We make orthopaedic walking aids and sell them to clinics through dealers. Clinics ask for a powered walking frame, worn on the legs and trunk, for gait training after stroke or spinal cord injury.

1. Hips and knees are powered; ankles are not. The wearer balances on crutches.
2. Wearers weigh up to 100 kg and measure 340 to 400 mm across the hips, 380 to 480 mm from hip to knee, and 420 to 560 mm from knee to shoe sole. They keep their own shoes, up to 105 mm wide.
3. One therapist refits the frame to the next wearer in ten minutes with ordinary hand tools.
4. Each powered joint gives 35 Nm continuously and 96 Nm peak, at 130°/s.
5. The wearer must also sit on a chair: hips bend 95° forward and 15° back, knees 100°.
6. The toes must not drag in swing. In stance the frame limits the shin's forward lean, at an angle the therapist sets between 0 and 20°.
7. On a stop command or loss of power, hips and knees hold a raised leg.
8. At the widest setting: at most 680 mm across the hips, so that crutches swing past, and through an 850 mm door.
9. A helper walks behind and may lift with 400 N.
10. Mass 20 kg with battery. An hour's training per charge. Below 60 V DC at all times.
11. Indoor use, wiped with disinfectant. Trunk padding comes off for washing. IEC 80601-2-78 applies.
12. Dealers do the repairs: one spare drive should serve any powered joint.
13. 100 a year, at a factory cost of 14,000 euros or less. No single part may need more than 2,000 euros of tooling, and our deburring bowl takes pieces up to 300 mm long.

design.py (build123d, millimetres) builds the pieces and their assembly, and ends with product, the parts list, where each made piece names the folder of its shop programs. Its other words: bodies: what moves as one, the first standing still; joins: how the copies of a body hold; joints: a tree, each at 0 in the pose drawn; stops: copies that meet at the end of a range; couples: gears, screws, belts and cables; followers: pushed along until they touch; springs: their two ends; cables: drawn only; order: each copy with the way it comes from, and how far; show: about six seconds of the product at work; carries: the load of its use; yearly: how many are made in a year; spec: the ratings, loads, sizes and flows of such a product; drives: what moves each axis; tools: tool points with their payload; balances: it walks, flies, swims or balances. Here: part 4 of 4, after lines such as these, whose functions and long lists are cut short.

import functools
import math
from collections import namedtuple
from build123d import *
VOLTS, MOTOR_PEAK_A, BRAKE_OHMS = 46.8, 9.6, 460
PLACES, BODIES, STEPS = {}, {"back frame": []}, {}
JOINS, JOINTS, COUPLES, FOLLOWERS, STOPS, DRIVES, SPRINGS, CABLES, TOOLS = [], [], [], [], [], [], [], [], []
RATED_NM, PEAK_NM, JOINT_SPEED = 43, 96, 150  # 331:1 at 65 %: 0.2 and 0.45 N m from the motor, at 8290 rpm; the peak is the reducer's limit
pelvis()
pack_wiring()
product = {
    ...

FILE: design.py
    # Battery rail: the pack, 46.8 V (54.6 charged), 17 A rated and 38 A peak, through the 40 A fuse on the power board; charged at 2 A through the socket, a diode and a 5 A fuse.
    #   All five fuses are blade fuses of the 58 V kind; those for cars, of 32 V, must not be fitted.
    # Logic rail: 46.8 V, 0.7 A with the run line, 1 A fuse, through the guarded power switch. It feeds the main board and all drive boards, which make their own 12 V and 3.3 V.
    # Run line: 46.8 V, 0.45 A, from the logic rail through the stop button. It alone feeds the four brakes and the relay's coil, and enables each drive's gate drivers.
    #   With the button pressed, or any loss of the logic rail, all six switches of every bridge open and the brakes stop hips and knees and hold them up to 83 N m, whatever firmware or relay do.
    # Motor rail: 46.8 V, through the 40 A relay, which switches without load: it closes once the run line has charged the rail; above 56 V a chopper burns what the motors feed back.
    # Each leg takes 8.6 A rated and 19 A peak: a 20 A fuse, XT30 plugs (15 A, 30 A peak), and a cable of 2 x 1.5 mm2, with 4 x 0.14 mm2 for logic rail, run line and CAN.
    #   It runs from power and main board to the hip's drive board, and on to the knee's, which ends the bus. A gland clamps its jacket at each of its four ends.
    #   The thick negative is a leg's only return: if it opens, that leg's boards go dead and its brakes close. The CAN transceivers bear 60 V.
    # Each drive board: three motor phases (4.3 A rated, 9.6 A peak, 1 mm2) from its bridge, brake (0.1 A), Hall and encoder lead, joint encoder lead (I2C); at the knees also the sole film.
    "cables": CABLES,
    "order": STEPS["all"],
    "balances": True,  # the wearer balances it on crutches; empty, it is hung by its handle or seated
    "show": [
        {"move": {"left hip": 30, "left knee": 50, "left ankle": -10, "right hip": -18, "right knee": -14}, "seconds": 1},
        {"move": {"left hip": 16, "left knee": -14, "left ankle": 0, "right hip": -30, "right knee": -5, "right ankle": 2.5}, "seconds": 1},
        {"move": {"left hip": -18, "left knee": -13, "right hip": 45, "right knee": 60, "right ankle": -12}, "seconds": 1.4},
        {"move": {"left hip": -32, "left knee": -4, "left ankle": 5.5, "right hip": 18, "right knee": -15, "right ankle": 0}, "seconds": 1},
        {"move": {"left hip": 20, "left knee": 50, "left ankle": -10, "right hip": -5, "right knee": -10}, "seconds": 1},
        {"move": {"left hip": 0, "left knee": 0, "left ankle": 0, "right hip": 0, "right knee": 0}, "seconds": 0.8},
    ],
    "carries": [{"on": ["Foot plate left-1", "Foot plate right-1"], "newtons": 1000}],  # a wearer of 100 kg
    "spec": {"grams": 20000,
             "volts": VOLTS,
             "loads": [{"on": "Handle-1", "newtons": 400, "way": [0, 0, 1]}, *[{"joint": f"left {name}", "newton_metres": PEAK_NM} for name in ("hip", "knee")]]},
}
